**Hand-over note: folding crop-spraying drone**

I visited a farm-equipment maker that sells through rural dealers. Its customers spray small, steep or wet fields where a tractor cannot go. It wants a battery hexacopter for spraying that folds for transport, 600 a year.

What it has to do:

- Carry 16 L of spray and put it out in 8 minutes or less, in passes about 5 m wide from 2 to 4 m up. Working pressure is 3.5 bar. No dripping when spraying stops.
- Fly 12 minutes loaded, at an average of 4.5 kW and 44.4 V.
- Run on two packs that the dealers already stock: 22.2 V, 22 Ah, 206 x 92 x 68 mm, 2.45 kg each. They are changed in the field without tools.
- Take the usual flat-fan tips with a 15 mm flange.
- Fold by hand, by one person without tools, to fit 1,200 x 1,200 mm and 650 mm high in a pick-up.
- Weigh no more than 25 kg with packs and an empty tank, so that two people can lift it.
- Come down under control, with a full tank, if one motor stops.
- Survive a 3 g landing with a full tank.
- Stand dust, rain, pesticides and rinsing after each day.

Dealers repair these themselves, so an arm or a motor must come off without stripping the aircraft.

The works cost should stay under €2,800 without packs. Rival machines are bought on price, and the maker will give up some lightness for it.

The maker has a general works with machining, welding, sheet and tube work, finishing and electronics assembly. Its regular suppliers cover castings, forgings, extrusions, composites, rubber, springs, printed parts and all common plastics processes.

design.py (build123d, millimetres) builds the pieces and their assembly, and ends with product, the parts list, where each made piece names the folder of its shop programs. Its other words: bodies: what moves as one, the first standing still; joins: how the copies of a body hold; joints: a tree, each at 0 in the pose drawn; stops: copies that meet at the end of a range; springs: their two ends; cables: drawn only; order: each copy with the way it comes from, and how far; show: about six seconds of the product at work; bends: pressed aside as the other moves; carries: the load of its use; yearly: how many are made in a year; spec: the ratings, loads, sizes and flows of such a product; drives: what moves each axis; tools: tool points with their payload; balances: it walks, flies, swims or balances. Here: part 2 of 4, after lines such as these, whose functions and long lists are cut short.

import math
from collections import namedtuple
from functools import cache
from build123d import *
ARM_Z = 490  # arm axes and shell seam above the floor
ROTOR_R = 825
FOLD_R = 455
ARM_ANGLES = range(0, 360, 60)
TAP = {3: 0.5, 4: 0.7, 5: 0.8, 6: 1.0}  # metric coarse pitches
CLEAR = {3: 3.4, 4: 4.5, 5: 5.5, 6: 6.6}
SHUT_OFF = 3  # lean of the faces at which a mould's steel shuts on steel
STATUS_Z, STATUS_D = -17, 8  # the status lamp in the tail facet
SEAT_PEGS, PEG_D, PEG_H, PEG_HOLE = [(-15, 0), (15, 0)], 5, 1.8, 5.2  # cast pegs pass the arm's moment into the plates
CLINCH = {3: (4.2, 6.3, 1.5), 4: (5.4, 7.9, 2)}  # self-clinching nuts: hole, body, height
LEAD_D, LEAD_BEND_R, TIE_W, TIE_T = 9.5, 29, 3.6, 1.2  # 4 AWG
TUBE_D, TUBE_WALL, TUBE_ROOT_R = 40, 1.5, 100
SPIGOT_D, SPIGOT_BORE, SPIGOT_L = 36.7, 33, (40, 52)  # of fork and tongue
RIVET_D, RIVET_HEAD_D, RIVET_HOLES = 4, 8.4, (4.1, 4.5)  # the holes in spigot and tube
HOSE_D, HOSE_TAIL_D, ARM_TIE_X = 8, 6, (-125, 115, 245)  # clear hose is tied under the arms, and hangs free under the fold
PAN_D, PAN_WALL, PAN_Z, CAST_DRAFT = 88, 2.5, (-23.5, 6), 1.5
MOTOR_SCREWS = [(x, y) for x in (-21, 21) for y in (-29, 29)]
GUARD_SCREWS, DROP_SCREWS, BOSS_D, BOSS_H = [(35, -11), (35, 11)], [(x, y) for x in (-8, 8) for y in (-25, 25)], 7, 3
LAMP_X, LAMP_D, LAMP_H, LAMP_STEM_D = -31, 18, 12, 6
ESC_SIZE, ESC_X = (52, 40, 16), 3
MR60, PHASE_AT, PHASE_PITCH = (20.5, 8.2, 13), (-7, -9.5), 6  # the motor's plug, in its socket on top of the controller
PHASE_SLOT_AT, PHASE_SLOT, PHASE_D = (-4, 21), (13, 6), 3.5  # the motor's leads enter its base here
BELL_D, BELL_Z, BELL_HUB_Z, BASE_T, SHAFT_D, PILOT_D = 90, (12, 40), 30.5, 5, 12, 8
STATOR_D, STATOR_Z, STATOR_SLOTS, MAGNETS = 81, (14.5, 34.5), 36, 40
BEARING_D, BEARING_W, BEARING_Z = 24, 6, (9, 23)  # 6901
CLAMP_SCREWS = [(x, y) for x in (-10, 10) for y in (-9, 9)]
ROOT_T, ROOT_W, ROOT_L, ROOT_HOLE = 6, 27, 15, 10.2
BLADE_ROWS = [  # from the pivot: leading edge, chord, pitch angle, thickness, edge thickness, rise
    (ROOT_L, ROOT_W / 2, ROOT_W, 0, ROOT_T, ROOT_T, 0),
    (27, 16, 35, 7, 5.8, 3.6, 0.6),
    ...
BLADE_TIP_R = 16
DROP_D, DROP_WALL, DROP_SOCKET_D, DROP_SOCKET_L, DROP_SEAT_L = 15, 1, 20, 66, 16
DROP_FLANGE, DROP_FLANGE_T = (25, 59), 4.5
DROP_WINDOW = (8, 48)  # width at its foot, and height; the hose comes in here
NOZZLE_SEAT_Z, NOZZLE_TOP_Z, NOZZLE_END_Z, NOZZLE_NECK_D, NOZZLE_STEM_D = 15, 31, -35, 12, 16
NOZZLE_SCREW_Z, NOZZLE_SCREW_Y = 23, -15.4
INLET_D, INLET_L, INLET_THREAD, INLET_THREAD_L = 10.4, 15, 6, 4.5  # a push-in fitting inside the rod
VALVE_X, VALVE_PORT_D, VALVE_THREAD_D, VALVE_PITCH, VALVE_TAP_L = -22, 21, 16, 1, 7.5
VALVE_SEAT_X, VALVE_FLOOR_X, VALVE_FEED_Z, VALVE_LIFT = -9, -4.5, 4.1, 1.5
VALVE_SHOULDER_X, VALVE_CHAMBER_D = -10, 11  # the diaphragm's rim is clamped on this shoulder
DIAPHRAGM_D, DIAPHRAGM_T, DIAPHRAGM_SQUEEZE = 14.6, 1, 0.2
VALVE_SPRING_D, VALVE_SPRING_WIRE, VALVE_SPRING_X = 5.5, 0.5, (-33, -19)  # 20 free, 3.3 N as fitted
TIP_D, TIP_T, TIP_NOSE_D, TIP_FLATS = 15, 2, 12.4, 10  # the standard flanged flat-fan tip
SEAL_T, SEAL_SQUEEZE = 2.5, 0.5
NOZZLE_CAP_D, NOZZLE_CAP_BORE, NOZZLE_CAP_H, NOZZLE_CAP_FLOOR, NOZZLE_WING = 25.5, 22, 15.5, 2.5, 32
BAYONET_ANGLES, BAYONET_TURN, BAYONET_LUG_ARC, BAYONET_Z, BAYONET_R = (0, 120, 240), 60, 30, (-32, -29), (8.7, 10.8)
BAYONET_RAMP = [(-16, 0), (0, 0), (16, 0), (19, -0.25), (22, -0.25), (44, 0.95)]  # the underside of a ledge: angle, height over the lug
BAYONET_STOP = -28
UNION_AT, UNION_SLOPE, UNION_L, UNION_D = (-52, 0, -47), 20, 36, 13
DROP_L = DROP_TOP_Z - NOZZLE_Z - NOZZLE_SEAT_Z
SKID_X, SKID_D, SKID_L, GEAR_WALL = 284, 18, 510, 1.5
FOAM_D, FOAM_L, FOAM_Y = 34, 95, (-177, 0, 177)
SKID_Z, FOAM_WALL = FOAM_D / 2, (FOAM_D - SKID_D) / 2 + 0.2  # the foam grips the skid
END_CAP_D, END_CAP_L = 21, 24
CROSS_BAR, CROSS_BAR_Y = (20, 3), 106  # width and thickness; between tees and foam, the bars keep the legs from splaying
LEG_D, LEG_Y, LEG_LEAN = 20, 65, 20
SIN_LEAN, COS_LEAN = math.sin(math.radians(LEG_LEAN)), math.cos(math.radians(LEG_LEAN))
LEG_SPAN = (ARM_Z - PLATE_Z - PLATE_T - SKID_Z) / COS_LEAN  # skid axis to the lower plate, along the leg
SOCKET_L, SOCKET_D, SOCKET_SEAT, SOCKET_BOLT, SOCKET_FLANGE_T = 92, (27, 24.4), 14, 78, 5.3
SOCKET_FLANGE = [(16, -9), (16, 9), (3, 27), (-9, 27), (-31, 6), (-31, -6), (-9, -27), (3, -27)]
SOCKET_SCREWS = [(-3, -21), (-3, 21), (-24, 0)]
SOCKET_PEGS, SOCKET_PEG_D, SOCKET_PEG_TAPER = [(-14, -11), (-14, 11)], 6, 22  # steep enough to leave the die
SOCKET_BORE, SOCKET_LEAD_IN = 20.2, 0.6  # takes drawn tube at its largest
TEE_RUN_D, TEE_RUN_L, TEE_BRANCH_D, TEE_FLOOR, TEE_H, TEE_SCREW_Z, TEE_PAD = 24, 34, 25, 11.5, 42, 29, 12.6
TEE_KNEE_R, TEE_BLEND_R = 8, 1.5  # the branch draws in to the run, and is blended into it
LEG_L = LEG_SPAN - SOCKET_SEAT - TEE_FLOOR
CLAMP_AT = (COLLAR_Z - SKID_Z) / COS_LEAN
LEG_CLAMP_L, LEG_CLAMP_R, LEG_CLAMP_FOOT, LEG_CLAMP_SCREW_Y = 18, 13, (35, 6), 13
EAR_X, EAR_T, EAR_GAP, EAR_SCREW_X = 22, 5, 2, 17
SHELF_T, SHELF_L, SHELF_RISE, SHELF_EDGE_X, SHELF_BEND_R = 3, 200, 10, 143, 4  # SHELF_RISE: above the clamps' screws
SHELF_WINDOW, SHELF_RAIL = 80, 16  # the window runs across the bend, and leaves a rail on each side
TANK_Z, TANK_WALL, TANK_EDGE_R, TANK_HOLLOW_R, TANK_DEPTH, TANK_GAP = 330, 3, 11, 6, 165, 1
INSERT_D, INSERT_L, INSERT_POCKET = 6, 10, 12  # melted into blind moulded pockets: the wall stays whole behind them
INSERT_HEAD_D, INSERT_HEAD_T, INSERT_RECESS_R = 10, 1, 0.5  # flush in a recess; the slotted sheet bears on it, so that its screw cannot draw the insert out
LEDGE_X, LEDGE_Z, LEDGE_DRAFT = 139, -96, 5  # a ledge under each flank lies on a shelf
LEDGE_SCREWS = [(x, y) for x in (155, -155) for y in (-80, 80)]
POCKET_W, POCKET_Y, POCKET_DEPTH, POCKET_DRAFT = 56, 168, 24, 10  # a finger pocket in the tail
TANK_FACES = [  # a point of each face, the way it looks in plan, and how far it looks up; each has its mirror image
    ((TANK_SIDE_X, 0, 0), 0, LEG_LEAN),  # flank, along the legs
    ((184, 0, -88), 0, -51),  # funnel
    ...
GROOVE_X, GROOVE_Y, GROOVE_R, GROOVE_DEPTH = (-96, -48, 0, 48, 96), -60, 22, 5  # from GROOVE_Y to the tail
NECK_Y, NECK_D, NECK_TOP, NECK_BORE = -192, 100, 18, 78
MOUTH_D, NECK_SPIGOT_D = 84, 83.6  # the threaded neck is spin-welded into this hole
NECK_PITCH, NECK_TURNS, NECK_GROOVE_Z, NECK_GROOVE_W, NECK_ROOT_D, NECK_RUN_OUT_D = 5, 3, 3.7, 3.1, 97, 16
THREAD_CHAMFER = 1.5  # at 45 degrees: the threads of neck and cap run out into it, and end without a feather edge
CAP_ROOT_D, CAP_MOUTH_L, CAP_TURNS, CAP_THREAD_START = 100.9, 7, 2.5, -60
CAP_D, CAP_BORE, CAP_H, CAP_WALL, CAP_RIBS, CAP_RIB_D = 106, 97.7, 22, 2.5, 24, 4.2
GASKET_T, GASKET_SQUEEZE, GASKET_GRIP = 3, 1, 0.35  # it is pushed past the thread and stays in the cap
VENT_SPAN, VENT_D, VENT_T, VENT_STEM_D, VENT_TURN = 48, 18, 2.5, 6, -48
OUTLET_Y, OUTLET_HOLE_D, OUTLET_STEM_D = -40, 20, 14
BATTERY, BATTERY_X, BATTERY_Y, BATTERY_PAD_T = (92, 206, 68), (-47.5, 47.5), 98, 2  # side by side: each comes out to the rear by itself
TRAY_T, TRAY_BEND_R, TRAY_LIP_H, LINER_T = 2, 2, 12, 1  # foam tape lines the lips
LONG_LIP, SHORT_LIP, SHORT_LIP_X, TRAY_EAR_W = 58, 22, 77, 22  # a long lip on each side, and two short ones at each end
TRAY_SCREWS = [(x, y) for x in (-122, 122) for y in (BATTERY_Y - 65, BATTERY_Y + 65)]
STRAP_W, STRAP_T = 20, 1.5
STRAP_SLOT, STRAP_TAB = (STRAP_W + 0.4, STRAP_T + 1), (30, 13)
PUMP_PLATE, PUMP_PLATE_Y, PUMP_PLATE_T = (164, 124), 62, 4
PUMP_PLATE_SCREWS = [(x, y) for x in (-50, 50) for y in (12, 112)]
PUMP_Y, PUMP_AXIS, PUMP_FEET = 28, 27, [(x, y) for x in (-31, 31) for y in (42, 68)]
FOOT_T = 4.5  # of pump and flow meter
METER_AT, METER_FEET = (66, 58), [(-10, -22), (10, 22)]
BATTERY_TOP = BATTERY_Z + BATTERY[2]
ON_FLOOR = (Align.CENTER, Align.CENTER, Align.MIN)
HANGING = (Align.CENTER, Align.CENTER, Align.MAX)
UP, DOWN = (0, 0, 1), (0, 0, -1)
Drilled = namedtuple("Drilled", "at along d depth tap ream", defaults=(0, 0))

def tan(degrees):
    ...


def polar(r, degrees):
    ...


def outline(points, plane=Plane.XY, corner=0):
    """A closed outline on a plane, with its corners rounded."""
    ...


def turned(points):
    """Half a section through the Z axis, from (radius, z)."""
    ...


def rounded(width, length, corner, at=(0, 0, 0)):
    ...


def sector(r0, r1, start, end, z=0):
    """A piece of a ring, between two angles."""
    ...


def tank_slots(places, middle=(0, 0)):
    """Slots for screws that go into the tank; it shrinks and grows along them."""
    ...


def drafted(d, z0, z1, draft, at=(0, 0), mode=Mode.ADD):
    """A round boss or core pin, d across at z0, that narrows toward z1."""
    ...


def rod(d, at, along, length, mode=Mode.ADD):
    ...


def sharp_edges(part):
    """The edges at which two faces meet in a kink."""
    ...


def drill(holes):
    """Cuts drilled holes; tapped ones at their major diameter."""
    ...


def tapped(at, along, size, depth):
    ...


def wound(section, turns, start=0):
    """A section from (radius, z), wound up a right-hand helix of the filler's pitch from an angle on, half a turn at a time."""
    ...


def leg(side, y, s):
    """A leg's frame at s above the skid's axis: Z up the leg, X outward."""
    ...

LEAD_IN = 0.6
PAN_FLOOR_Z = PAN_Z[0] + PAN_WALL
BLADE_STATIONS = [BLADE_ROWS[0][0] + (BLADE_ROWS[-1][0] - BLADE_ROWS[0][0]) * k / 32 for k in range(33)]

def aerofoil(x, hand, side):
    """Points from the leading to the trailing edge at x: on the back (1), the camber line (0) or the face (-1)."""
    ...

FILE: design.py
@cache
def make_blade_ccw():
    sections = []
    for x in BLADE_STATIONS:
        back, face = aerofoil(x, 1, 1), aerofoil(x, 1, -1)
        sections.append(Face(Wire([Edge.make_spline([Vector(p) for p in back]), Edge.make_line(back[-1], face[-1]),
                                   Edge.make_spline([Vector(p) for p in face[::-1]]), Edge.make_line(face[0], back[0])])))
    tip, lead, chord = BLADE_ROWS[-1][:3]
    with BuildPart() as blade:
        loft(sections)
        with BuildSketch(Plane.XY.offset(-ROOT_T / 2)):
            Circle(ROOT_W / 2)
            Rectangle(ROOT_L, ROOT_W, align=(Align.MIN, Align.CENTER))
            Circle(ROOT_HOLE / 2, mode=Mode.SUBTRACT)
        extrude(amount=ROOT_T)
        with BuildSketch():  # the rounded tip
            with Locations((tip - 12, lead - chord / 2)):
                Rectangle(30, 2 * chord, align=(Align.MIN, Align.CENTER))
                with Locations((11.9 - BLADE_TIP_R, 0)):
                    Circle(BLADE_TIP_R, mode=Mode.SUBTRACT)
        extrude(amount=30, both=True, mode=Mode.SUBTRACT)
    return blade.part


def make_blade_cw():
    with BuildPart() as blade:
        add(make_blade_ccw())
        mirror(about=Plane.XZ, mode=Mode.REPLACE)
    return blade.part


# ================================================================ nozzle drops
def drop_window():
    """The room of the socket's window; it widens upward."""
    wide, deep = DROP_WINDOW
    with BuildPart(mode=Mode.PRIVATE) as window:
        with BuildSketch(Plane.XY.offset(-deep)):
            Rectangle(DROP_SOCKET_D, wide, align=(Align.MAX, Align.CENTER))
        extrude(amount=deep, taper=-SHUT_OFF)
    return window.part


def make_drop_socket():
    """Hangs under the motor pan and takes the rod; the hose comes in through its window."""
    seat = DROP_SEAT_L - DROP_SOCKET_L
    with BuildPart() as socket:
        with BuildSketch():
            RectangleRounded(*DROP_FLANGE, 4)
            with Locations(DROP_SCREWS):
                Circle(CLEAR[3] / 2, mode=Mode.SUBTRACT)
        extrude(amount=-DROP_FLANGE_T, taper=1)
        drafted(DROP_SOCKET_D + 1.4, 0, -DROP_SOCKET_L, 0.6)
        drafted(DROP_D - 0.2, 0, seat, 0.6, mode=Mode.SUBTRACT)
        drafted(DROP_D + 0.55, -DROP_SOCKET_L, seat, 0.6, mode=Mode.SUBTRACT)
        add(drop_window(), mode=Mode.SUBTRACT)
    return socket.part


def plain_tube(d, wall, length, holes=()):
    with BuildPart() as tube:
        with BuildSketch():
            Circle(d / 2)
            Circle(d / 2 - wall, mode=Mode.SUBTRACT)
        extrude(amount=length)
        drill(holes)
    return tube.part


DROP_HOLES = [Drilled((0, -DROP_D / 2, NOZZLE_SCREW_Z - NOZZLE_SEAT_Z), (0, 1, 0), 3, 4)]  # the nozzle's screw enters here


def make_drop_rod():
    return plain_tube(DROP_D, DROP_WALL, DROP_L, DROP_HOLES)


NOZZLE_TOP_CORE = [  # the inlet, the core hole for its fitting, and the rod's socket
    (0, VALVE_FEED_Z), (1.4, VALVE_FEED_Z), (1.45, 6), (2.4, 7), (2.5, NOZZLE_SEAT_Z),
    (DROP_D / 2 + 0.1, NOZZLE_SEAT_Z), (DROP_D / 2 + 0.27, NOZZLE_TOP_Z), (0, NOZZLE_TOP_Z)]
NOZZLE_END_CORE = [(0, 0), (1.5, 0), (1.6, -7), (3.2, -9), (3.5, -22), (5, -25), (5.2, NOZZLE_END_Z), (0, NOZZLE_END_Z)]
INLET_TAP = tapped((0, 0, NOZZLE_SEAT_Z), DOWN, INLET_THREAD, INLET_THREAD_L + 3)


def valve_core():
    """The valve's chamber. The inlet feeds the ring round the seat, under the diaphragm; the only way on to the tip is through the seat's bore."""
    wall, pocket = VALVE_CHAMBER_D / 2, (VALVE_THREAD_D - VALVE_PITCH) / 2
    with BuildPart() as core:
        revolve(outline([(1.8, 0), (1.8, 1.3), (VALVE_SEAT_X, 1.5), (VALVE_SEAT_X, 2.7), (VALVE_FLOOR_X, 2.8), (VALVE_FLOOR_X, wall - 0.1),
                         (VALVE_SHOULDER_X, wall), (VALVE_SHOULDER_X, pocket - 0.12), (VALVE_X, pocket), (VALVE_X, 0)]), Axis.X)
        with Locations(Plane(origin=(VALVE_FLOOR_X - 1, 0, VALVE_FEED_Z), z_dir=(1, 0, 0))):
            Cone(1.15, 1.05, 2.8 - VALVE_FLOOR_X, align=ON_FLOOR)
    return core.part


def make_nozzle_body(threaded=True):
    """Socket for the rod with a port for the hose's fitting, a seat and a port for the anti-drip valve, and bayonet lugs for the cap."""
    top, end, neck, stem, (under, over) = NOZZLE_TOP_Z, NOZZLE_END_Z, NOZZLE_NECK_D / 2, NOZZLE_STEM_D / 2, BAYONET_Z
    with BuildPart() as body:
        revolve(turned([(0, end), (stem - 0.4, end), (stem - 0.1, end + 0.4), (stem, over), (stem, -24), (neck, -20), (neck, NOZZLE_SEAT_Z - 3.2),
                        (10, NOZZLE_SEAT_Z - 2.5), (10, top), (0, top)]))
        revolve(outline([(-1, 0), (-1, 6.5), (-3, 8), (-7.5, 8), (VALVE_SHOULDER_X - 0.5, VALVE_PORT_D / 2), (VALVE_X + 0.3, VALVE_PORT_D / 2),
                         (VALVE_X, VALVE_PORT_D / 2 - 0.5), (VALVE_X, 0)]), Axis.X)
        for angle in BAYONET_ANGLES:
            extrude(sector(stem - 1, BAYONET_R[1], angle - BAYONET_LUG_ARC / 2, angle + BAYONET_LUG_ARC / 2, over), under - over, taper=1)
        with Locations(Plane(origin=(0, -6, NOZZLE_SCREW_Z), z_dir=(0, -1, 0))):
            Cone(3.7, 3.4, -NOZZLE_SCREW_Y - 6, align=ON_FLOOR)
        for core in (NOZZLE_TOP_CORE, NOZZLE_END_CORE):
            revolve(turned(core), mode=Mode.SUBTRACT)
        add(valve_core(), mode=Mode.SUBTRACT)
        rod(2.3, (0, NOZZLE_SCREW_Y, NOZZLE_SCREW_Z), (0, 1, 0), 9, Mode.SUBTRACT)
        if threaded:
            rod(VALVE_THREAD_D, (VALVE_X, 0, 0), (1, 0, 0), VALVE_TAP_L, Mode.SUBTRACT)
            rod(INLET_THREAD, INLET_TAP.at, DOWN, INLET_TAP.depth - 1.5 * TAP[INLET_THREAD], Mode.SUBTRACT)
    return body.part


NOZZLE_CAP_Z = NOZZLE_END_Z - SEAL_T + SEAL_SQUEEZE - TIP_T - NOZZLE_CAP_FLOOR  # of the cap's underside
LEDGE_UNDER, LEDGE_STOP_Z = (z - NOZZLE_CAP_Z for z in BAYONET_Z[::-1])  # in the cap: the top and the underside of a lug
TIP_RIM_Z = NOZZLE_CAP_FLOOR + TIP_T + 1.2  # the rim round the tip and its seal
LEDGE_TOP_R = BAYONET_R[0] + (NOZZLE_CAP_H - TIP_RIM_Z) * tan(SHUT_OFF)  # from that rim up, the cap's inside leans out


def tip_nose(play=0):
    """A tip's round body with its two flats."""
    with BuildSketch() as nose:
        Circle(TIP_NOSE_D / 2 + play)
        Rectangle(TIP_D, TIP_FLATS + 2 * play, mode=Mode.INTERSECT)
    return nose.sketch


def bayonet_gap(angle):
    """The wedge between two ledges, through which a lug enters; it widens upward."""
    with BuildPart() as wedge:
        ends = (BAYONET_RAMP[-1][0], BAYONET_ANGLES[1] + BAYONET_STOP)
        extrude(outline([(0, 0), *(polar(NOZZLE_CAP_D, angle + end) for end in ends)]), NOZZLE_CAP_H, taper=-SHUT_OFF)
    return wedge.part


def bayonet_window():
    """The room under one ledge, from the cap's underside: a ramp, a bump, the lug's pocket and its stop."""
    inner, outer = BAYONET_R[0], NOZZLE_CAP_BORE / 2
    with BuildPart() as room:
        loft([outline([(inner - 2, 0), (outer + 2, 0), (outer + 2, LEDGE_UNDER + rise), (inner - 2, LEDGE_UNDER + rise)], Plane.XZ.rotated((0, 0, angle)))
              for angle, rise in BAYONET_RAMP], ruled=True)
        extrude(sector(inner - 2, outer + 2, BAYONET_STOP, BAYONET_RAMP[0][0]), LEDGE_STOP_Z)
        revolve(turned([(inner - 0.05, 0), (outer + 0.14, 0), (outer, NOZZLE_CAP_H), (LEDGE_TOP_R, NOZZLE_CAP_H), (inner, TIP_RIM_Z)]), mode=Mode.INTERSECT)
        add([bayonet_gap(0), bayonet_gap(-BAYONET_ANGLES[1])], mode=Mode.SUBTRACT)
    return room.part


def make_nozzle_cap():
    """Bayonet cap with a keyed slot for the tip; windows in its floor let the mould form the ledges."""
    r, h, bore, pocket, inner = NOZZLE_CAP_D / 2, NOZZLE_CAP_H, NOZZLE_CAP_BORE / 2, TIP_D / 2 + 0.1, BAYONET_R[0]
    rim = TIP_RIM_Z
    with BuildPart() as cap:
        revolve(turned([(0, 0), (r - 0.8, 0), (r - 0.2, 1), (r, h), (0, h)]))
        extrude(rounded(NOZZLE_WING, 3, 1, (0, 0, h)), 4 - h, taper=1)
        revolve(turned([(0, NOZZLE_CAP_FLOOR), (pocket, NOZZLE_CAP_FLOOR), (pocket + 0.05, rim), (inner + 0.05, rim), (LEDGE_TOP_R + 0.05, h), (0, h)]), mode=Mode.SUBTRACT)
        extrude(tip_nose(0.1), NOZZLE_CAP_FLOOR, mode=Mode.SUBTRACT)
        for angle in BAYONET_ANGLES:
            add(bayonet_window().rotate(Axis.Z, angle), mode=Mode.SUBTRACT)
            with BuildPart(mode=Mode.SUBTRACT):
                revolve(turned([(inner - 0.5, rim), (inner - 0.05, rim), (inner, NOZZLE_CAP_FLOOR), (bore, NOZZLE_CAP_FLOOR), (bore + 0.13, h), (inner - 0.5, h)]))
                add(bayonet_gap(angle), mode=Mode.INTERSECT)
    return cap.part


# ================================================================ landing gear
SOCKET_TOP = Plane(origin=(0, 0, 0), x_dir=(COS_LEAN, 0, -SIN_LEAN), z_dir=(SIN_LEAN, 0, COS_LEAN))
SOCKET_BOLT_R = (SOCKET_D[0] + (SOCKET_D[1] - SOCKET_D[0]) * (SOCKET_BOLT - 3.5) / SOCKET_L) / 2
SOCKET_DRILLED = [
    Drilled((0, -15, -SOCKET_BOLT), (0, 1, 0), CLEAR[4], 32),
    *(tapped(SOCKET_TOP.from_local_coords(at), -SOCKET_TOP.z_dir, 4, 8) for at in SOCKET_SCREWS),
]


def make_leg_socket(drilled=True):
    """Z runs up the leg; the slanted flange lies under the lower plate."""
    with BuildPart() as socket:
        with Locations((0, 0, 10)):
            Cone(SOCKET_D[1] / 2, SOCKET_D[0] / 2 + (SOCKET_D[0] - SOCKET_D[1]) * 5 / SOCKET_L, SOCKET_L + 10, align=HANGING)
        split(bisect_by=SOCKET_TOP, keep=Keep.BOTTOM)
        under = Plane(origin=(0, 0, -SOCKET_FLANGE_T), x_dir=SOCKET_TOP.x_dir, z_dir=SOCKET_TOP.z_dir)
        loft([outline(SOCKET_FLANGE, SOCKET_TOP, 4), outline([(0.99 * x, 0.99 * y) for x, y in SOCKET_FLANGE], under, 4)], ruled=True)
        with Locations(SOCKET_TOP), Locations(SOCKET_PEGS):
            Cone(SOCKET_PEG_D / 2, SOCKET_PEG_D / 2 - PEG_H * tan(SOCKET_PEG_TAPER), PEG_H, align=ON_FLOOR)
        drafted(LEG_D - 0.6, -SOCKET_L, 10, 0.7, mode=Mode.SUBTRACT)
        drafted(SOCKET_BORE + 2 * SOCKET_LEAD_IN, -SOCKET_L, 2 - SOCKET_L, 30, mode=Mode.SUBTRACT)
        if drilled:
            rod(SOCKET_BORE, (0, 0, -SOCKET_L), UP, SOCKET_L - SOCKET_SEAT, Mode.SUBTRACT)
            drill(SOCKET_DRILLED)
    return socket.part


LEG_HOLES = [Drilled((0, -LEG_D / 2, LEG_SPAN - SOCKET_BOLT - TEE_FLOOR), (0, 1, 0), CLEAR[4], LEG_D + 3),
             Drilled((LEG_D / 2, 0, TEE_SCREW_Z - TEE_FLOOR), (-1, 0, 0), CLEAR[3], LEG_D + 3)]
SKID_HOLES = [
    *(Drilled((SKID_D / 2, 0, SKID_L / 2 + y), (-1, 0, 0), CLEAR[3], SKID_D + 3) for y in (-LEG_Y, LEG_Y)),
    # upright once the skid is on its leaning legs
    *(Drilled((SIN_LEAN * SKID_D / 2, -COS_LEAN * SKID_D / 2, SKID_L / 2 + y), (-SIN_LEAN, COS_LEAN, 0), CLEAR[4], SKID_D + 3) for y in (-CROSS_BAR_Y, CROSS_BAR_Y)),
]


def make_leg():
    return plain_tube(LEG_D, GEAR_WALL, LEG_L, LEG_HOLES)


def make_skid():
    return plain_tube(SKID_D, GEAR_WALL, SKID_L, SKID_HOLES)


def make_skid_sleeve():
    return plain_tube(FOAM_D, FOAM_WALL, FOAM_L)


def make_cross_bar():
    """Lies across both skids and is bolted to them."""
    width, thickness = CROSS_BAR
    with BuildPart() as bar:
        with BuildSketch():
            RectangleRounded(2 * SKID_X + width, width, 4)
            with Locations((-SKID_X, 0), (SKID_X, 0)):
                Circle(CLEAR[4] / 2, mode=Mode.SUBTRACT)
        extrude(amount=thickness)
    return bar.part


TEE_RUN_CORE = [(0, 0), (SKID_D / 2 + 0.1, 0), (SKID_D / 2 + 0.28, TEE_RUN_L / 2), (0, TEE_RUN_L / 2)]  # one from each end


def tee_branch_core():
    """The room for the leg; its floor follows the run's wall, with a flat on top for the leg to stand on."""
    with BuildPart() as core:
        revolve(turned([(0, 7.5), (LEG_D / 2 + 0.1, 7.5), (LEG_D / 2 + 0.44, TEE_H), (0, TEE_H)]))
        with BuildSketch(Plane.XZ) as wall:
            Circle(TEE_FLOOR + 0.7)
            Rectangle(TEE_RUN_L, 2 * TEE_FLOOR, mode=Mode.INTERSECT)
        extrude(wall.sketch, TEE_RUN_L, both=True, mode=Mode.SUBTRACT)
    return core.part


def make_skid_tee():
    """The skid runs along Y, the leg stands in the branch; a bolt goes through each."""
    half, knee = TEE_RUN_L / 2, (TEE_BRANCH_D / 2, 8)
    with BuildPart() as tee:
        revolve(outline([(0, -half), (SKID_D / 2 + 1, -half), (TEE_RUN_D / 2, 0.6 - half), (TEE_RUN_D / 2, half - 0.6), (SKID_D / 2 + 1, half), (0, half)]), Axis.Y)
        with BuildSketch(Plane.XZ) as branch:
            Polygon((0, 2), (TEE_RUN_D / 2 - 1, 2), knee, (TEE_BRANCH_D / 2, TEE_H - 0.6), (LEG_D / 2 + 1.2, TEE_H), (0, TEE_H), align=None)
            fillet(branch.vertices().sort_by_distance(knee)[0], TEE_KNEE_R)
        revolve()
        fillet(tee.edges(Select.NEW), TEE_BLEND_R)
        for z in (0, TEE_SCREW_Z):
            with Locations([Plane(origin=(8 * side, 0, z), z_dir=(side, 0, 0)) for side in (1, -1)]):
                Cone(4.3, 3.8, TEE_PAD - 8, align=ON_FLOOR)
            rod(CLEAR[3], (-TEE_PAD, 0, z), (1, 0, 0), 2 * TEE_PAD, Mode.SUBTRACT)
        add(tee_branch_core(), mode=Mode.SUBTRACT)
        for side in (1, -1):
            revolve(outline([(x, side * y) for x, y in TEE_RUN_CORE]), Axis.Y, mode=Mode.SUBTRACT)
    return tee.part


def leg_clamp_section():
    with BuildSketch() as section:
        Circle(LEG_CLAMP_R - 0.2)
        with Locations((-LEG_CLAMP_R, 0)):
            RectangleRounded(LEG_CLAMP_FOOT[1], LEG_CLAMP_FOOT[0], 1, align=(Align.MIN, Align.CENTER))
        RectangleRounded(EAR_X, 2 * EAR_T + EAR_GAP, 1, align=(Align.MIN, Align.CENTER))
        Circle(LEG_D / 2, mode=Mode.SUBTRACT)
    return section.sketch


LEG_CLAMP_HOLES = [
    Drilled((EAR_SCREW_X, -EAR_T - EAR_GAP / 2, 0), (0, 1, 0), CLEAR[4], EAR_T + 0.5),
    tapped((EAR_SCREW_X, EAR_T + EAR_GAP / 2, 0), (0, -1, 0), 4, EAR_T + 2.5),
    *(tapped((-LEG_CLAMP_R, y, 0), (1, 0, 0), 4, LEG_CLAMP_FOOT[1] + 2.2) for y in (-LEG_CLAMP_SCREW_Y, LEG_CLAMP_SCREW_Y)),
]


def make_tank_clamp():
    """A slit collar on the leg, with a foot for the tank's shelf."""
    with BuildPart() as clamp:
        extrude(leg_clamp_section(), LEG_CLAMP_L / 2, both=True)
        Box(EAR_X, EAR_GAP, LEG_CLAMP_L, align=(Align.MIN, Align.CENTER, Align.CENTER), mode=Mode.SUBTRACT)
        drill(LEG_CLAMP_HOLES)
    return clamp.part


SHELF_CLAMP_HOLES = [(y + dy, 0) for y in (-LEG_Y, LEG_Y) for dy in (-LEG_CLAMP_SCREW_Y, LEG_CLAMP_SCREW_Y)]
SINK_D = 9  # for ISO 10642 M4
# the shelf's origin is on its top, under the tank's middle; the web's face toward the tank has its origin between the clamps' screws
SHELF_Z = TANK_Z + LEDGE_Z
SHELF_WEB = Plane(origin=(leg(1, 0, CLAMP_AT) * Pos(-LEG_CLAMP_R - SHELF_T, 0, 0)).position - Vector(0, 0, SHELF_Z), x_dir=(0, -1, 0), z_dir=(-COS_LEAN, 0, -SIN_LEAN))
SHELF_WEB_H = SHELF_WEB.origin.Z / COS_LEAN  # along the web, from the inside corner to the screws
SHELF_KNEE_X = SHELF_WEB.origin.X + SHELF_WEB_H * SIN_LEAN
SHELF_HOLES = [at for at in LEDGE_SCREWS if at[0] > 0]


def make_tank_shelf():
    """Hangs from two leg clamps and reaches under the tank's ledge."""
    t, top = SHELF_T, SHELF_WEB.from_local_coords((0, SHELF_RISE))
    back, heel_x = top - SHELF_WEB.z_dir * t, SHELF_KNEE_X + t / tan((90 - LEG_LEAN) / 2)
    with BuildPart() as shelf:
        with BuildSketch(Plane.XZ) as side:
            Polygon((SHELF_EDGE_X, 0), (SHELF_EDGE_X, -t), (heel_x, -t), (back.X, back.Z), (top.X, top.Z), (SHELF_KNEE_X, 0), align=None)
            fillet(side.vertices().sort_by_distance((SHELF_KNEE_X, 0))[0], SHELF_BEND_R)
            fillet(side.vertices().sort_by_distance((heel_x + t, -t))[0], SHELF_BEND_R + t)
        extrude(amount=SHELF_L / 2, both=True)
        fillet([e for e in shelf.edges() if abs(e.length - t) < 0.01], 5)
        extrude(rounded(2 * (heel_x - SHELF_EDGE_X - SHELF_RAIL), SHELF_WINDOW, 6, (heel_x, 0, 0)), t, both=True, mode=Mode.SUBTRACT)
        with BuildSketch(SHELF_WEB.offset(t)):
            with Locations((0, SHELF_RISE - SHELF_RAIL)):
                RectangleRounded(SHELF_WINDOW, 2 * SHELF_WEB_H, 6, align=(Align.CENTER, Align.MAX))
        extrude(amount=-3 * t, mode=Mode.SUBTRACT)
        extrude(tank_slots(SHELF_HOLES), t, dir=DOWN, mode=Mode.SUBTRACT)
        with Locations(SHELF_WEB), Locations(SHELF_CLAMP_HOLES):
            CounterSinkHole(CLEAR[4] / 2, SINK_D / 2, t, counter_sink_angle=90)
    return shelf.part


# ================================================================ tank
def tank_block(inset):
    """The tank's flat faces, inset from its outside."""
    with BuildPart() as block:
        with Locations((0, 0, -inset)):
            Box(600, 700, TANK_DEPTH - 2 * inset, align=HANGING)
        for (x, y, z), heading, rise in TANK_FACES:
            for side in (1, -1) if x else (1,):
                nx, ny = polar(math.cos(math.radians(rise)), heading)
                normal = Vector(side * nx, ny, math.sin(math.radians(rise)))
                split(bisect_by=Plane(origin=Vector(side * x, y, z) - normal * inset, z_dir=normal), keep=Keep.BOTTOM)
    return block.part


# faces that hold an insert, in the tank's frame; each normal looks out
LEDGE_SEATS = [Plane(origin=(x, y, LEDGE_Z), z_dir=DOWN) for x, y in LEDGE_SCREWS]
DECK_SEATS = [Plane(origin=(x, y, 0)) for x, y in TRAY_SCREWS]
FLOOR_SEATS = [Plane(origin=(x, y, -TANK_DEPTH), z_dir=DOWN) for x, y in PUMP_PLATE_SCREWS]
INSERT_SEATS = LEDGE_SEATS + DECK_SEATS + FLOOR_SEATS
TANK_HOLES = [Drilled((0, OUTLET_Y, -TANK_DEPTH), UP, OUTLET_HOLE_D, TANK_WALL + 9)]


@cache
def tank_form(inset=0):
    """The tank as a solid, with its ledges and pocket, its rounded edges, the grooves in its deck and the boss for its neck; it holds 17 L."""
    with BuildPart() as form:
        add(tank_block(inset))
        x, z = LEDGE_X - inset * tan(45 - LEDGE_DRAFT / 2), LEDGE_Z + inset
        for side in (1, -1):
            notch = [(x, z), (2 * x, z), (2 * x, z - TANK_DEPTH), (x - TANK_DEPTH * tan(LEDGE_DRAFT), z - TANK_DEPTH)]
            extrude(outline([(side * x, z) for x, z in notch], Plane.XZ), 2 * TANK_DEPTH, both=True, mode=Mode.SUBTRACT)
        hollow = [e for e in form.edges().filter_by(Axis.Y) if abs(abs(e.center().X) - x) < 0.01]
        fillet(hollow, TANK_HOLLOW_R + inset)
        with BuildPart(mode=Mode.SUBTRACT):  # the finger pocket
            grow = inset * tan(45 - POCKET_DRAFT / 2)
            floor = rounded(POCKET_W + 2 * grow, 4 * POCKET_W + 2 * grow, 2 * TANK_HOLLOW_R + grow, (0, POCKET_Y + 2 * POCKET_W, -POCKET_DEPTH - inset))
            extrude(floor, 2 * POCKET_DEPTH, taper=-POCKET_DRAFT)
            fillet(edges().group_by(Axis.Z)[0], TANK_HOLLOW_R + inset)
        fillet(sharp_edges(form.part), TANK_EDGE_R - inset)
        with BuildPart(mode=Mode.PRIVATE) as groove:
            with BuildSketch():
                SlotCenterPoint((0, TANK_DEPTH), (0, 0), 2 * (GROOVE_R + inset))
                split(bisect_by=Plane.YZ)
            revolve(axis=Axis.Y)
        with Locations([(x, GROOVE_Y, GROOVE_R - GROOVE_DEPTH) for x in GROOVE_X]):
            add(groove.part, mode=Mode.SUBTRACT)
        with BuildPart():
            rod(NECK_D - 2 * inset, (0, NECK_Y, -inset), DOWN, 47)
            fillet(edges().group_by(Axis.Z)[-1], 4 - inset)
        fillet(form.edges().filter_by(GeomType.ELLIPSE).filter_by(lambda e: e.length > NECK_D), 3 + inset)  # the boss's root
        for seat in INSERT_SEATS:
            for d, depth, r in ((INSERT_D, INSERT_POCKET, 1), (INSERT_HEAD_D + 2 * INSERT_RECESS_R, INSERT_HEAD_T, INSERT_RECESS_R)):
                with BuildPart(mode=Mode.SUBTRACT):
                    rod(d + 2 * inset, seat.origin, -seat.z_dir, depth + inset)
                    fillet(edges().sort_by(Axis(seat.origin, seat.z_dir))[0], r + inset)
    return form.part


def make_tank():
    with BuildPart() as tank:
        add(tank_form())
        add(tank_form(TANK_WALL), mode=Mode.SUBTRACT)
        rod(MOUTH_D, (0, NECK_Y, 0), DOWN, TANK_WALL + 2, Mode.SUBTRACT)
        drill(TANK_HOLES)
    return tank.part


def make_tank_neck():
    """A ring with the cap's thread; it stands on the tank's boss, with its spigot in the mouth."""
    r, root, clear, half = NECK_D / 2, NECK_ROOT_D / 2, NECK_D / 2 + 1, NECK_GROOVE_W / 2
    low, high = NECK_GROOVE_Z - half - 0.05, NECK_GROOVE_Z + half + 0.05  # the thread's run-out
    with BuildPart() as neck:
        revolve(turned([(NECK_BORE / 2, -TANK_WALL), (NECK_SPIGOT_D / 2 - LEAD_IN, -TANK_WALL), (NECK_SPIGOT_D / 2, LEAD_IN - TANK_WALL), (NECK_SPIGOT_D / 2, 0), (r, 0),
                        (r, low), (root - 0.05, low), (root - 0.05, high), (r, high + THREAD_CHAMFER),
                        (r, NECK_TOP - 2), (r - 2, NECK_TOP), (NECK_BORE / 2, NECK_TOP)]))
        with Locations((0, 0, NECK_GROOVE_Z)):
            add(wound([(root, -half), (clear, -half), (clear, half), (root, half)], NECK_TURNS + 0.5), mode=Mode.SUBTRACT)
    return neck.part


VENT_HOLES = [(-VENT_SPAN / 2, 0), (VENT_SPAN / 2, 0)]
CAP_Z = NECK_TOP + GASKET_T + CAP_WALL - GASKET_SQUEEZE  # the cap's top; it squeezes the gasket
CAP_THREAD_Z = NECK_GROOVE_Z + NECK_PITCH * (0.5 + CAP_THREAD_START / 360) + 0.5 - CAP_Z  # the gasket lifts the cap against the neck's thread


def make_tank_cap(threaded=True):
    """Its origin is the middle of its top."""
    r, bore, root, half, step = CAP_D / 2, CAP_BORE / 2, CAP_ROOT_D / 2, NECK_GROOVE_W / 2, CAP_MOUTH_L - CAP_H
    with BuildPart() as cap:
        revolve(turned([(0, 0), (r - 2.5, 0), (r - 0.3, -2.2), (r, -CAP_H), (0, -CAP_H)]))
        for k in range(CAP_RIBS):
            drafted(CAP_RIB_D, -CAP_H, -4, 2, polar(r - 0.6, k * 360 / CAP_RIBS))
        revolve(turned([(0, -CAP_WALL), (bore, -CAP_WALL), (root + 0.1 - THREAD_CHAMFER, step + THREAD_CHAMFER), (root + 0.1, step),
                        (root + 0.25, -CAP_H), (0, -CAP_H)]), mode=Mode.SUBTRACT)
        with Locations(VENT_HOLES):
            Hole(VENT_STEM_D / 2)
        if threaded:
            start = CAP_THREAD_START - VENT_TURN
            with Locations((0, 0, CAP_THREAD_Z)):
                add(wound([(bore - 1, -half), (root, -half), (root, half), (bore - 1, half)], CAP_TURNS, start), mode=Mode.SUBTRACT)
                with Locations((*polar(root - NECK_RUN_OUT_D / 2 + 0.02, start + 360 * CAP_TURNS), CAP_TURNS * NECK_PITCH)):
                    Cylinder(NECK_RUN_OUT_D / 2, NECK_GROOVE_W + 0.02, mode=Mode.SUBTRACT)
    return cap.part


def make_cap_gasket():
    with BuildPart() as gasket:
        with BuildSketch():
            Circle(CAP_BORE / 2 + GASKET_GRIP)
            Circle(NECK_BORE / 2, mode=Mode.SUBTRACT)
        extrude(amount=GASKET_T)
    return gasket.part

def make_vent_plug():
    """Two buttons on a strap: one anchors it, the other lets the tank breathe."""
    with BuildPart() as plug:
        with BuildSketch():
            Rectangle(VENT_SPAN, 6)
            with Locations(VENT_HOLES):
                Circle(VENT_D / 2)
        extrude(amount=VENT_T)
        for at in VENT_HOLES:
            drafted(VENT_D / 2, VENT_T, VENT_T + 1.5, 20, at)
            rod(VENT_STEM_D + 0.3, (*at, 0), DOWN, CAP_WALL)
            drafted(VENT_STEM_D + 1.4, -CAP_WALL, -CAP_WALL - 2.5, 25, at)  # a barb behind the cap's top
        rod(2, (*VENT_HOLES[1], 2 * VENT_T), DOWN, 12, Mode.SUBTRACT)
    return plug.part


# the tray's origin is under its middle; its floor ends where the bends of the lips begin
TRAY_HALF = (BATTERY_X[1] + BATTERY[0] / 2 + LINER_T - TRAY_BEND_R, BATTERY[1] / 2 + LINER_T - TRAY_BEND_R)
TRAY_HOLES = [(x, y - BATTERY_Y) for x, y in TRAY_SCREWS]
TRAY_LIPS = [  # the way it stands from the middle, the floor's edge there, its place along that edge, and its length
    *((turn, TRAY_HALF[turn % 180 > 0], 0, LONG_LIP) for turn in range(0, 360, 90)),
    *((turn, TRAY_HALF[1], along, SHORT_LIP) for turn in (90, 270) for along in (-SHORT_LIP_X, SHORT_LIP_X))]


def tray_floor():
    with BuildSketch() as floor:
        RectangleRounded(2 * TRAY_HALF[0], 2 * TRAY_HALF[1], 2)
        with Locations([(x - math.copysign(TRAY_EAR_W / 2, x), y) for x, y in TRAY_HOLES]):
            RectangleRounded(2 * TRAY_EAR_W, TRAY_EAR_W, 6)
        add(tank_slots(TRAY_HOLES), mode=Mode.SUBTRACT)
        for x, turn in zip(BATTERY_X, (30, -30)):
            with Locations([(x, y) for y in range(-72, 73, 24)]):
                SlotOverall(72, 13, rotation=turn, mode=Mode.SUBTRACT)
            with Locations([(x, side * (BATTERY[1] + STRAP_T) / 2) for side in (-1, 1)]):
                RectangleRounded(*STRAP_TAB, 3)
                RectangleRounded(*STRAP_SLOT, 0.4, mode=Mode.SUBTRACT)
    return floor.sketch


def tray_lip(plane, edge):
    """The section of a lip that is bent up at the floor's edge."""
    t, r = TRAY_T, TRAY_BEND_R
    with BuildSketch(plane) as lip:
        with Locations((edge, r + t)):
            Circle(r + t)
            Circle(r, mode=Mode.SUBTRACT)
            Rectangle(r + t, r + t, align=(Align.MIN, Align.MAX), mode=Mode.INTERSECT)
        with Locations((edge + r, r + t)):
            Rectangle(t, TRAY_LIP_H - r, align=(Align.MIN, Align.MIN))
    return lip.sketch


def make_battery_tray():
    """Lips stop the packs on all four sides; each strap is threaded through two slotted tabs between them."""
    with BuildPart() as tray:
        extrude(tray_floor(), TRAY_T)
        for turn, edge, along, length in TRAY_LIPS:
            extrude(tray_lip(Plane.XZ.rotated((0, 0, turn)).offset(-along), edge), length / 2, both=True)
    return tray.part


PUMP_SCREWS = [(x, y + PUMP_Y) for x, y in PUMP_FEET]
METER_SCREWS = [(x + METER_AT[0], y + METER_AT[1]) for x, y in METER_FEET]
PUMP_PLATE_TAPS = [tapped((x, y, 0), UP, 4, PUMP_PLATE_T + 3) for x, y in PUMP_SCREWS + METER_SCREWS]


def make_pump_plate():
    with BuildPart() as plate:
        with BuildSketch():
            with Locations((0, PUMP_PLATE_Y)):
                RectangleRounded(*PUMP_PLATE, 10)
                RectangleRounded(44, 90, 10, mode=Mode.SUBTRACT)
            add(tank_slots(PUMP_PLATE_SCREWS, (0, PUMP_PLATE_Y)), mode=Mode.SUBTRACT)
        extrude(amount=PUMP_PLATE_T)
        drill(PUMP_PLATE_TAPS)
    return plate.part


# ================================================================ standard parts
def key_socket(flats, top, depth):
    with BuildSketch(Plane.XY.offset(top)) as socket:
        RegularPolygon(flats / 2, 6, major_radius=False)
    extrude(socket.sketch, -depth, mode=Mode.SUBTRACT)


def shank(d, length):
    return [(0, -length), (0.39 * d, -length), (d / 2, 0.12 * d - length)]


@cache
def make_cap_screw(d, length):
    head, key = {3: (5.5, 2.5), 4: (7, 3)}[d]
    with BuildPart() as screw:
        revolve(turned(shank(d, length) + [(d / 2, 0), (head / 2, 0), (head / 2, 0.9 * d), (0.45 * head, d), (0, d)]))
        key_socket(key, d, 0.55 * d)
    return screw.part


@cache
def make_button_screw(d, length):
    head, key = {3: (5.7, 2), 4: (7.6, 2.5), 5: (9.5, 3), 6: (10.5, 4)}[d]
    with BuildPart() as screw:
        revolve(turned(shank(d, length) + [(d / 2, 0), (head / 2, 0), (head / 2, 0.08 * d), (0.42 * head, 0.3 * d), (0.24 * head, 0.55 * d), (0, 0.55 * d)]))
        key_socket(key, 0.55 * d, 0.33 * d)
    return screw.part


def make_sunk_screw():
    with BuildPart() as screw:
        revolve(turned(shank(4, 8) + [(2, -2.48), (4.48, 0), (0, 0)]))
        key_socket(2.5, 0, 1.5)
    return screw.part


def make_tapping_screw():
    with BuildPart() as screw:
        revolve(turned(shank(2.9, 9.5) + [(1.45, 0), (2.8, 0), (2.8, 1.4), (1.8, 2.4), (0, 2.4)]))
    return screw.part


@cache
def make_hexagon(flats, bore, length):
    """A nut or a standoff, tapped right through."""
    with BuildPart() as hexagon:
        with BuildSketch():
            RegularPolygon(flats / 2, 6, major_radius=False)
            Circle(bore / 2, mode=Mode.SUBTRACT)
        extrude(amount=length)
    return hexagon.part


@cache
def make_clinch_nut(d):
    hole, body, height = CLINCH[d]
    with BuildPart() as nut:
        revolve(turned([(d / 2, -0.9), (hole / 2, -0.9), (hole / 2, 0), (body / 2, 0), (body / 2, height), (d / 2, height)]))
    return nut.part


def make_dowel_pin(d, length):
    with BuildPart() as pin:
        Cylinder(d / 2, length, align=ON_FLOOR)
        chamfer(pin.edges().filter_by(GeomType.CIRCLE), d / 10)
    return pin.part


def make_blind_rivet():
    # drawn as set, in one with the stub of its mandrel
    r, head, grip = RIVET_D / 2, RIVET_HEAD_D / 2, (TUBE_D - SPIGOT_BORE) / 2
    with BuildPart() as rivet:
        revolve(turned([(0, 0.5), (1.2, 0.5), (1.2, 1.7), (2.7, 1.4), (head, 0.6), (head, 0), (r, 0), (r, -grip), (2.9, -grip - 1.5), (2.2, -grip - 4), (0, -grip - 5.5)]))
    return rivet.part


def make_disc_spring(d, bore, thickness, height):
    """Unloaded; its outer edge stands on Z = 0."""
    with BuildPart() as spring:
        revolve(turned([(d / 2, 0), (d / 2, thickness), (bore / 2, height), (bore / 2, height - thickness)]))
    return spring.part


def make_o_ring(bore, cord):
    with BuildPart() as ring:
        Torus((bore + cord) / 2, cord / 2)
    return ring.part


def make_washer(d, bore, thickness):
    return plain_tube(d, (d - bore) / 2, thickness)


def make_grommet(bore, groove, wall, barb):
    """Its origin is on the outside of the wall."""
    lip = groove / 2 + 2.5
    with BuildPart() as grommet:
        revolve(turned([(bore / 2, 2), (lip - 1, 2), (lip, 0), (groove / 2, 0), (groove / 2, -wall), (groove / 2 + barb, -wall), (groove / 2, -wall - 2), (bore / 2, -wall - 2)]))
    return grommet.part


def make_hose_clip(d):
    with BuildPart() as clip:
        with BuildSketch():
            Circle(d / 2 + 0.6)
            with Locations((-2, d / 2 + 2), (2, d / 2 + 2)):
                Rectangle(0.6, 5.6)
            Circle(d / 2, mode=Mode.SUBTRACT)
        extrude(amount=3, both=True)
    return clip.part


def make_cable_tie(bundle, head):
    """A tie drawn tight round the outline of its bundle."""
    with BuildPart() as tie:
        with BuildSketch():
            add(bundle)
            offset(amount=TIE_T)
            with Locations(head):
                Rectangle(4, 4)
            add(bundle, mode=Mode.SUBTRACT)
        extrude(amount=TIE_W / 2, both=True)
    return tie.part


def make_lead_tie():
    """Goes round a main lead just above the shell's floor, so that a pull on the lead ends there."""
    with BuildSketch() as bundle:
        Circle(LEAD_D / 2 - 0.2)  # it bites into the insulation
    return make_cable_tie(bundle.sketch, (0, LEAD_D / 2 + 2.5))


def make_tube_tie(d, line_d):
    """Holds a hose, a fitting or a bundle of leads against a tube, on its -Y side."""
    with BuildSketch() as bundle:
        Circle(d / 2)
        with Locations((0, -(d + line_d) / 2)):
            Circle(line_d / 2 + 0.1)
        make_hull()
    return make_cable_tie(bundle.sketch, polar(d / 2 + 2.5, -20))


def make_tank_insert():
    # its knurl, 0.4 over the pocket, is left out
    with BuildPart() as insert:
        Cylinder(INSERT_D / 2, INSERT_L, align=HANGING)
        Cylinder(INSERT_HEAD_D / 2, INSERT_HEAD_T, align=HANGING)
        Hole(2.5)  # M5
    return insert.part


def make_skid_cap():
    with BuildPart() as cap:
        revolve(turned([(0, 3), (END_CAP_D / 2 - 3, 3), (END_CAP_D / 2, 0), (END_CAP_D / 2, 3 - END_CAP_L), (SKID_D / 2 - 0.15, 3 - END_CAP_L), (SKID_D / 2 - 0.15, 0), (0, 0)]))
    return cap.part


# ================================================================ bought units
def make_case(size, corner):
    """A potted or moulded case, standing on its middle."""
    with BuildPart() as case:
        extrude(rounded(size[0], size[1], corner), size[2])
        chamfer(case.edges().group_by(Axis.Z)[-1], min(1, size[2] / 4))
    return case.part


def make_motor_base():
    z0, z1, seat = PAN_Z[1], PAN_Z[1] + BASE_T, BEARING_D / 2
    low, high = BEARING_Z[0] + BEARING_W, BEARING_Z[1]
    with BuildPart() as base:
        revolve(turned([(seat, z0), (PAN_D / 2, z0), (PAN_D / 2, z1), (15, z1), (15, z1 + 7), (26, z1 + 7), (26, z1 + 15), (14.5, z1 + 15), (14.5, high + BEARING_W),
                        (seat, high + BEARING_W), (seat, high), (seat - 1.5, high), (seat - 1.5, low), (seat, low)]))
        drill(tapped((x, y, z0), UP, 4, BASE_T) for x, y in MOTOR_SCREWS)
        with BuildSketch(Plane.XY.offset(z0)), Locations(PHASE_SLOT_AT):
            SlotOverall(*PHASE_SLOT, rotation=90)
        extrude(amount=BASE_T, mode=Mode.SUBTRACT)
    return base.part


def make_motor_stator():
    with BuildPart() as stator:
        with BuildSketch(Plane.XY.offset(STATOR_Z[0])):
            with PolarLocations(STATOR_D / 2 - 7, STATOR_SLOTS):
                Polygon((-7, -1.2), (5.4, -1.2), (6.8, -2.8), (6.8, 2.8), (5.4, 1.2), (-7, 1.2), align=None)
            Circle(29)
            Circle(26, mode=Mode.SUBTRACT)
        extrude(amount=STATOR_Z[1] - STATOR_Z[0])
    return stator.part


def make_motor_winding():
    """The coil ends, as they stand out of the stator's stack."""
    with BuildPart() as winding:
        with BuildSketch():
            with PolarLocations(34, STATOR_SLOTS):
                Rectangle(9, 4.6)
            Circle(30.2)
            Circle(28, mode=Mode.SUBTRACT)
        extrude(amount=2)
    return winding.part


def make_motor_bell():
    (z0, z1), r, shaft = BELL_Z, BELL_D / 2, SHAFT_D / 2 - 0.02
    with BuildPart() as bell:
        revolve(turned([(0, BEARING_Z[0] - 2), (7.5, BEARING_Z[0] - 2), (7.5, BEARING_Z[0]), (shaft, BEARING_Z[0]), (shaft, BEARING_Z[1] + BEARING_W), (7.5, BEARING_Z[1] + BEARING_W),
                        (7.5, BELL_HUB_Z), (18, BELL_HUB_Z), (22, z1 - 3), (r - 1.8, z1 - 3), (r - 1.8, z0), (r, z0), (r, z1 - 8), (r - 0.6, z1 - 7.5), (r, z1 - 7),
                        (r, z1 - 2), (r - 2, z1), (PILOT_D / 2 - 0.02, z1), (PILOT_D / 2 - 0.02, z1 + 3.5), (PILOT_D / 2 - 0.5, z1 + 4), (0, z1 + 4)]))
        drill(tapped((x, y, z1), DOWN, 4, z1 - BELL_HUB_Z) for x, y in CLAMP_SCREWS)
    return bell.part


def make_motor_magnets():
    with BuildPart() as magnets:
        with BuildSketch(Plane.XY.offset(STATOR_Z[0])):
            Circle(BELL_D / 2 - 1.8)
            RegularPolygon(STATOR_D / 2 + 0.5, MAGNETS, major_radius=False, mode=Mode.SUBTRACT)
        extrude(amount=STATOR_Z[1] - STATOR_Z[0])
    return magnets.part


def make_lamp():
    r = LAMP_D / 2
    with BuildPart() as lamp:
        revolve(turned([(0, PAN_WALL + 1), (LAMP_STEM_D / 2, PAN_WALL + 1), (LAMP_STEM_D / 2, 0), (r, 0), (r - 0.5, 3 - LAMP_H), (r - 3, -LAMP_H), (0, -LAMP_H)]))
    return lamp.part


def make_status_lamp():
    """Its rim lies on a bed of sealant."""
    r = STATUS_D / 2
    with BuildPart() as lamp:
        revolve(turned([(0, 2), (r - 1, 1.6), (r + 1, 0.9), (r + 1, 0.3), (r - 0.05, 0.3), (r - 0.05, -10), (0, -10)]))
    return lamp.part


def make_socket(size):
    """A keyed socket; its mouth looks along Z."""
    w, h, length = size
    with BuildPart() as socket:
        Box(w, h, length, align=HANGING)
        extrude(plug_nose(size), -length / 2, mode=Mode.SUBTRACT)
    return socket.part


def plug_nose(size, grip=0):
    w, h = size[0] / 2 - 1 + grip, size[1] / 2 - 1 + grip
    return outline([(-w, -h), (w - h / 2, -h), (w, -h / 2), (w, h / 2), (w - h / 2, h), (-w, h)])


def make_plug(size):
    with BuildPart() as plug:
        Box(*size, align=ON_FLOOR)
        extrude(plug_nose(size, 0.02), -size[2] / 2)
    return plug.part


ESC_TOP = PAN_FLOOR_Z + ESC_SIZE[2]
PHASE_SOCKET = Location(Plane(origin=(*PHASE_AT, ESC_TOP + MR60[1] / 2), x_dir=(0, 1, 0), z_dir=(1, 0, 0)))


def make_motor_controller():
    """Potted, with the socket for the motor's leads on its top; in the motor's frame."""
    with BuildPart() as controller:
        with Locations((ESC_X, 0, PAN_FLOOR_Z)):
            add(make_case(ESC_SIZE, 4))
        with Locations(PHASE_SOCKET):
            add(make_socket(MR60))
    return controller.part


CONTROLLER, SIGNAL_PLUG = (54, 64, 16), (6, 4, 5)
SIGNAL_PORTS = {  # what each socket of the flight controller serves: the way it looks, and its place along that side
    0: (0, 17), 1: (0, 24), 5: (0, 10), "radio": (0, -20), "power": (90, 0), "status": (90, -10), "satellite": (270, 20),
    3: (180, -17), 2: (180, -24), 4: (180, -10), "pump": (180, -3), "meter": (180, 4), "compass": (180, 11)}
SIGNAL_SOCKETS = {name: Rot(0, 0, turn) * Location(Plane(origin=(CONTROLLER[turn % 180 > 0] / 2, along, CONTROLLER[2] / 2), x_dir=(0, 1, 0), z_dir=(1, 0, 0)))
                  for name, (turn, along) in SIGNAL_PORTS.items()}


def make_flight_controller():
    with BuildPart() as controller:
        add(make_case(CONTROLLER, 4))
        for socket in SIGNAL_SOCKETS.values():
            extrude(socket * plug_nose(SIGNAL_PLUG), -SIGNAL_PLUG[2] / 2, mode=Mode.SUBTRACT)
    return controller.part


def make_cable_plug(d, length):
    # plug and socket, mated, as one solid
    r, end = d / 2, length / 2
    with BuildPart() as plug:
        revolve(turned([(0, -end), (r - 2, -end), (r, 8 - end), (r, -0.5), (r - 0.5, 0), (r, 0.5), (r, end - 8), (r - 2, end), (0, end)]))
    return plug.part


def push_in_port(along, length):
    rod(UNION_D, (0, 0, 0), along, length - 3)
    rod(UNION_D - 3, (0, 0, 0), along, length - 1.5)
    rod(UNION_D - 0.5, Vector(along) * (length - 1.5), along, 1.5)


def make_push_in(ports, length):
    """A push-in union, tee or cross; ports gives the size of hose that each way takes."""
    with BuildPart() as fitting:
        for along in ports:
            push_in_port(along, length)
        for along, d in ports.items():
            rod(d, Vector(along) * 5, along, length, Mode.SUBTRACT)
            rod(5, (0, 0, 0), along, length, Mode.SUBTRACT)
    return fitting.part


def make_nozzle_inlet():
    """A round push-in fitting; a hex key through its mouth screws it in."""
    r, stud, hose = INLET_D / 2, INLET_THREAD / 2, HOSE_TAIL_D / 2
    with BuildPart() as fitting:
        revolve(turned([(1.5, -INLET_THREAD_L), (stud, -INLET_THREAD_L), (stud, 0), (r, 0), (r, INLET_L - 3), (r - 1.2, INLET_L - 3), (r - 1.2, INLET_L - 1.5),
                        (r - 0.2, INLET_L - 1.5), (r - 0.2, INLET_L), (hose, INLET_L), (hose, 2), (1.5, 2)]))
        key_socket(3, 2, 4)
    return fitting.part


DIAPHRAGM_X = VALVE_SHOULDER_X - DIAPHRAGM_T  # its back
VALVE_THREAD_X = (VALVE_X, VALVE_X + VALVE_TAP_L - 0.5)


def make_drip_valve():
    """Screws into the nozzle body along X. Its nose clamps the diaphragm's rim; the room behind the diaphragm is dry and vented."""
    nose, stop, (floor, _) = DIAPHRAGM_X + DIAPHRAGM_SQUEEZE, DIAPHRAGM_X - 1 - VALVE_LIFT, VALVE_SPRING_X
    room, rim, crest = VALVE_CHAMBER_D / 2, DIAPHRAGM_D / 2, VALVE_THREAD_D / 2
    with BuildPart() as valve:
        revolve(outline([(nose, room), (nose, rim), (VALVE_THREAD_X[1], rim), (VALVE_THREAD_X[1], crest), (VALVE_X, crest), (VALVE_X, 11), (VALVE_X - 7, 11),
                         (VALVE_X - 9, 9), (VALVE_X - 9, 6), (floor - 3, 5.5), (floor - 3, 0.75), (floor, 0.75), (floor, 3), (stop, 3), (stop, room)]), Axis.X)
        with Locations(Plane.YZ.offset(VALVE_X - 7)):
            with PolarLocations(11, 6):
                Box(3, 3, 6, align=ON_FLOOR)
    return valve.part


def make_drip_plunger():
    """Its rubber-faced head shuts the seat, and its neck is buttoned into the diaphragm. Pressure works on a ring of 48 mm2:
    it overcomes the spring at 0.07 MPa, and pushes with 17 N at 0.35 MPa."""
    back, end = DIAPHRAGM_X, VALVE_SPRING_X[1]
    with BuildPart() as plunger:
        revolve(outline([(VALVE_SEAT_X, 0), (VALVE_SEAT_X, 3), (VALVE_SHOULDER_X, 3), (VALVE_SHOULDER_X, 1.5), (back, 1.5), (back, 4), (back - 1, 4),
                         (back - 1, 2.9), (end, 2.9), (end, 0)]), Axis.X)
    return plunger.part


def make_spray_tip():
    with BuildPart() as tip:
        extrude(tip_nose(), -5)
        revolve(turned([(0, TIP_T), (TIP_D / 2, TIP_T), (TIP_D / 2, 0), (TIP_FLATS / 2 - 0.5, 0), (TIP_FLATS / 2 - 0.5, -5), (3, -7), (0, -7)]))
        revolve(turned([(0, TIP_T), (2.5, TIP_T), (2.5, -3), (0.7, -5), (0.7, -7), (0, -7)]), mode=Mode.SUBTRACT)
        extrude(outline([(-1, -7), (1, -7), (0, -5.2)], Plane.YZ), TIP_D, both=True, mode=Mode.SUBTRACT)  # the slit that spreads the fan
    return tip.part


FILTER_DROP = PUMP_AXIS + PUMP_PLATE_T


def make_filter():
    """Strainer bowl with a barbed stem for the tank's grommet and a 10.5 mm hose tail."""
    stem = OUTLET_STEM_D / 2 + 0.45
    with BuildPart() as strainer:
        revolve(turned([(0, 6.5), (stem - 0.5, 6.5), (stem + 0.5, 5), (stem, 5), (stem, -2), (17, -2), (17, -37), (18, -37), (18, -42), (15, -46), (0, -46)]))
        rod(10.5, (0, 0, -FILTER_DROP), (0, 1, 0), 30)
        revolve(turned([(0, 6.5), (5, 6.5), (5, -6), (14, -6), (14, -40), (12, -43), (0, -43)]), mode=Mode.SUBTRACT)
        rod(8, (0, 0, -FILTER_DROP), (0, 1, 0), 30, Mode.SUBTRACT)
    return strainer.part


PUMP_OUT_X, PUMP_TAIL = 17, 14


def make_pump():
    """Diaphragm head, eccentric housing with feet, and the motor's stator; it hangs from Z = 0 and runs along Y."""
    with BuildPart() as pump:
        with BuildSketch(Plane.XZ):
            with Locations((0, -PUMP_AXIS)):
                RectangleRounded(50, 50, 8)
        extrude(amount=-30)
        rod(46, (0, 30, -PUMP_AXIS), (0, 1, 0), 48)
        rod(36, (0, 78, -PUMP_AXIS), (0, 1, 0), 26)
        extrude(rounded(76, 40, 5, (0, 55, 0)), -FOOT_T)
        extrude(rounded(30, 38, 3, (0, 55, 0)), -10)
        for x, d in ((0, 10.5), (PUMP_OUT_X, 6.5)):
            rod(d, (x, 0, -PUMP_AXIS), (0, -1, 0), PUMP_TAIL)
            rod(d - 2.5, (x, 10, -PUMP_AXIS), (0, -1, 0), 2 * PUMP_TAIL, Mode.SUBTRACT)
        rod(6, (0, 104, -PUMP_AXIS), (0, -1, 0), 40, Mode.SUBTRACT)
        drill(Drilled((x, y, 0), DOWN, CLEAR[4], FOOT_T) for x, y in PUMP_FEET)
    return pump.part


def make_pump_rotor():
    with BuildPart() as rotor:
        revolve(outline([(0, 64), (2.97, 64), (2.97, 105), (18.5, 105), (18.5, 80), (22, 80), (22, 107), (19, 109), (0, 109)]), Axis.Y)
    return rotor.part


METER_TAIL = 28


def make_flow_meter():
    with BuildPart() as meter:
        extrude(rounded(30, 54, 4), -FOOT_T)
        rod(30, (0, 0, 0), DOWN, 38)
        rod(6.5, (0, -METER_TAIL, -PUMP_AXIS), (0, 1, 0), 2 * METER_TAIL)
        rod(4.5, (0, -METER_TAIL, -PUMP_AXIS), (0, 1, 0), 2 * METER_TAIL, Mode.SUBTRACT)
        drill(Drilled((x, y, 0), DOWN, CLEAR[4], FOOT_T) for x, y in METER_FEET)
    return meter.part


def make_liner(length):
    with BuildPart() as liner:
        Box(length, TRAY_LIP_H - TRAY_BEND_R, LINER_T, align=ON_FLOOR)
    return liner.part


def make_strap():
    """Runs round one pack from end to end, and under the tray in a groove of the tank."""
    width, height = BATTERY[1], BATTERY_TOP - TANK_Z
    with BuildPart() as strap:
        with BuildSketch(Plane.YZ):
            with Locations((0, height / 2)):
                RectangleRounded(width + 2 * STRAP_T, height + 2 * STRAP_T, 2)
                RectangleRounded(width, height, 0.5, mode=Mode.SUBTRACT)
        extrude(amount=STRAP_W / 2, both=True)
    return strap.part


# ================================================================ places
XT60, XT30 = (15.5, 8.2, 17.2), (10.2, 5.2, 9)
AVIONICS = {  # case, corner radius and place on the deck
    "Power module": ((52, 36, 13), 3, (0, 66)), "Radio receiver": ((28, 44, 12), 3, (60, -20)), "Satellite receiver": ((50, 50, 14), 24, (0, -64))}
PAD_T = 3


def facing(at, normal):
    return Location(Plane(origin=at, z_dir=normal))


def flat(points, z, normal=UP):
    return [facing((x, y, z), normal) for x, y in points]


def within(frames, places):
    return [frame * place for frame in frames for place in places]


def copies(piece, places):
    return [place * piece for place in places]


def module(name):
    size, corner, at = AVIONICS[name]
    return HUB * Pos(*at, DECK_TOP) * make_case(size, corner)


def on_leg(side, y, s):
    """A leg's frame, turned so that -Y looks forward on either side."""
    return leg(side, y, s) * Rot(0, 0, 0 if side > 0 else 180)


HUB, TANK = Pos(0, 0, ARM_Z), Pos(0, 0, TANK_Z)
ALONG_X = Rot(0, 90, 0)
ARMS = [HUB * Rot(0, 0, a) for a in ARM_ANGLES]
FOLDS = within(ARMS, [Pos(FOLD_R, 0, 0)])
MOTORS = within(ARMS, [Pos(ROTOR_R, 0, 0)])
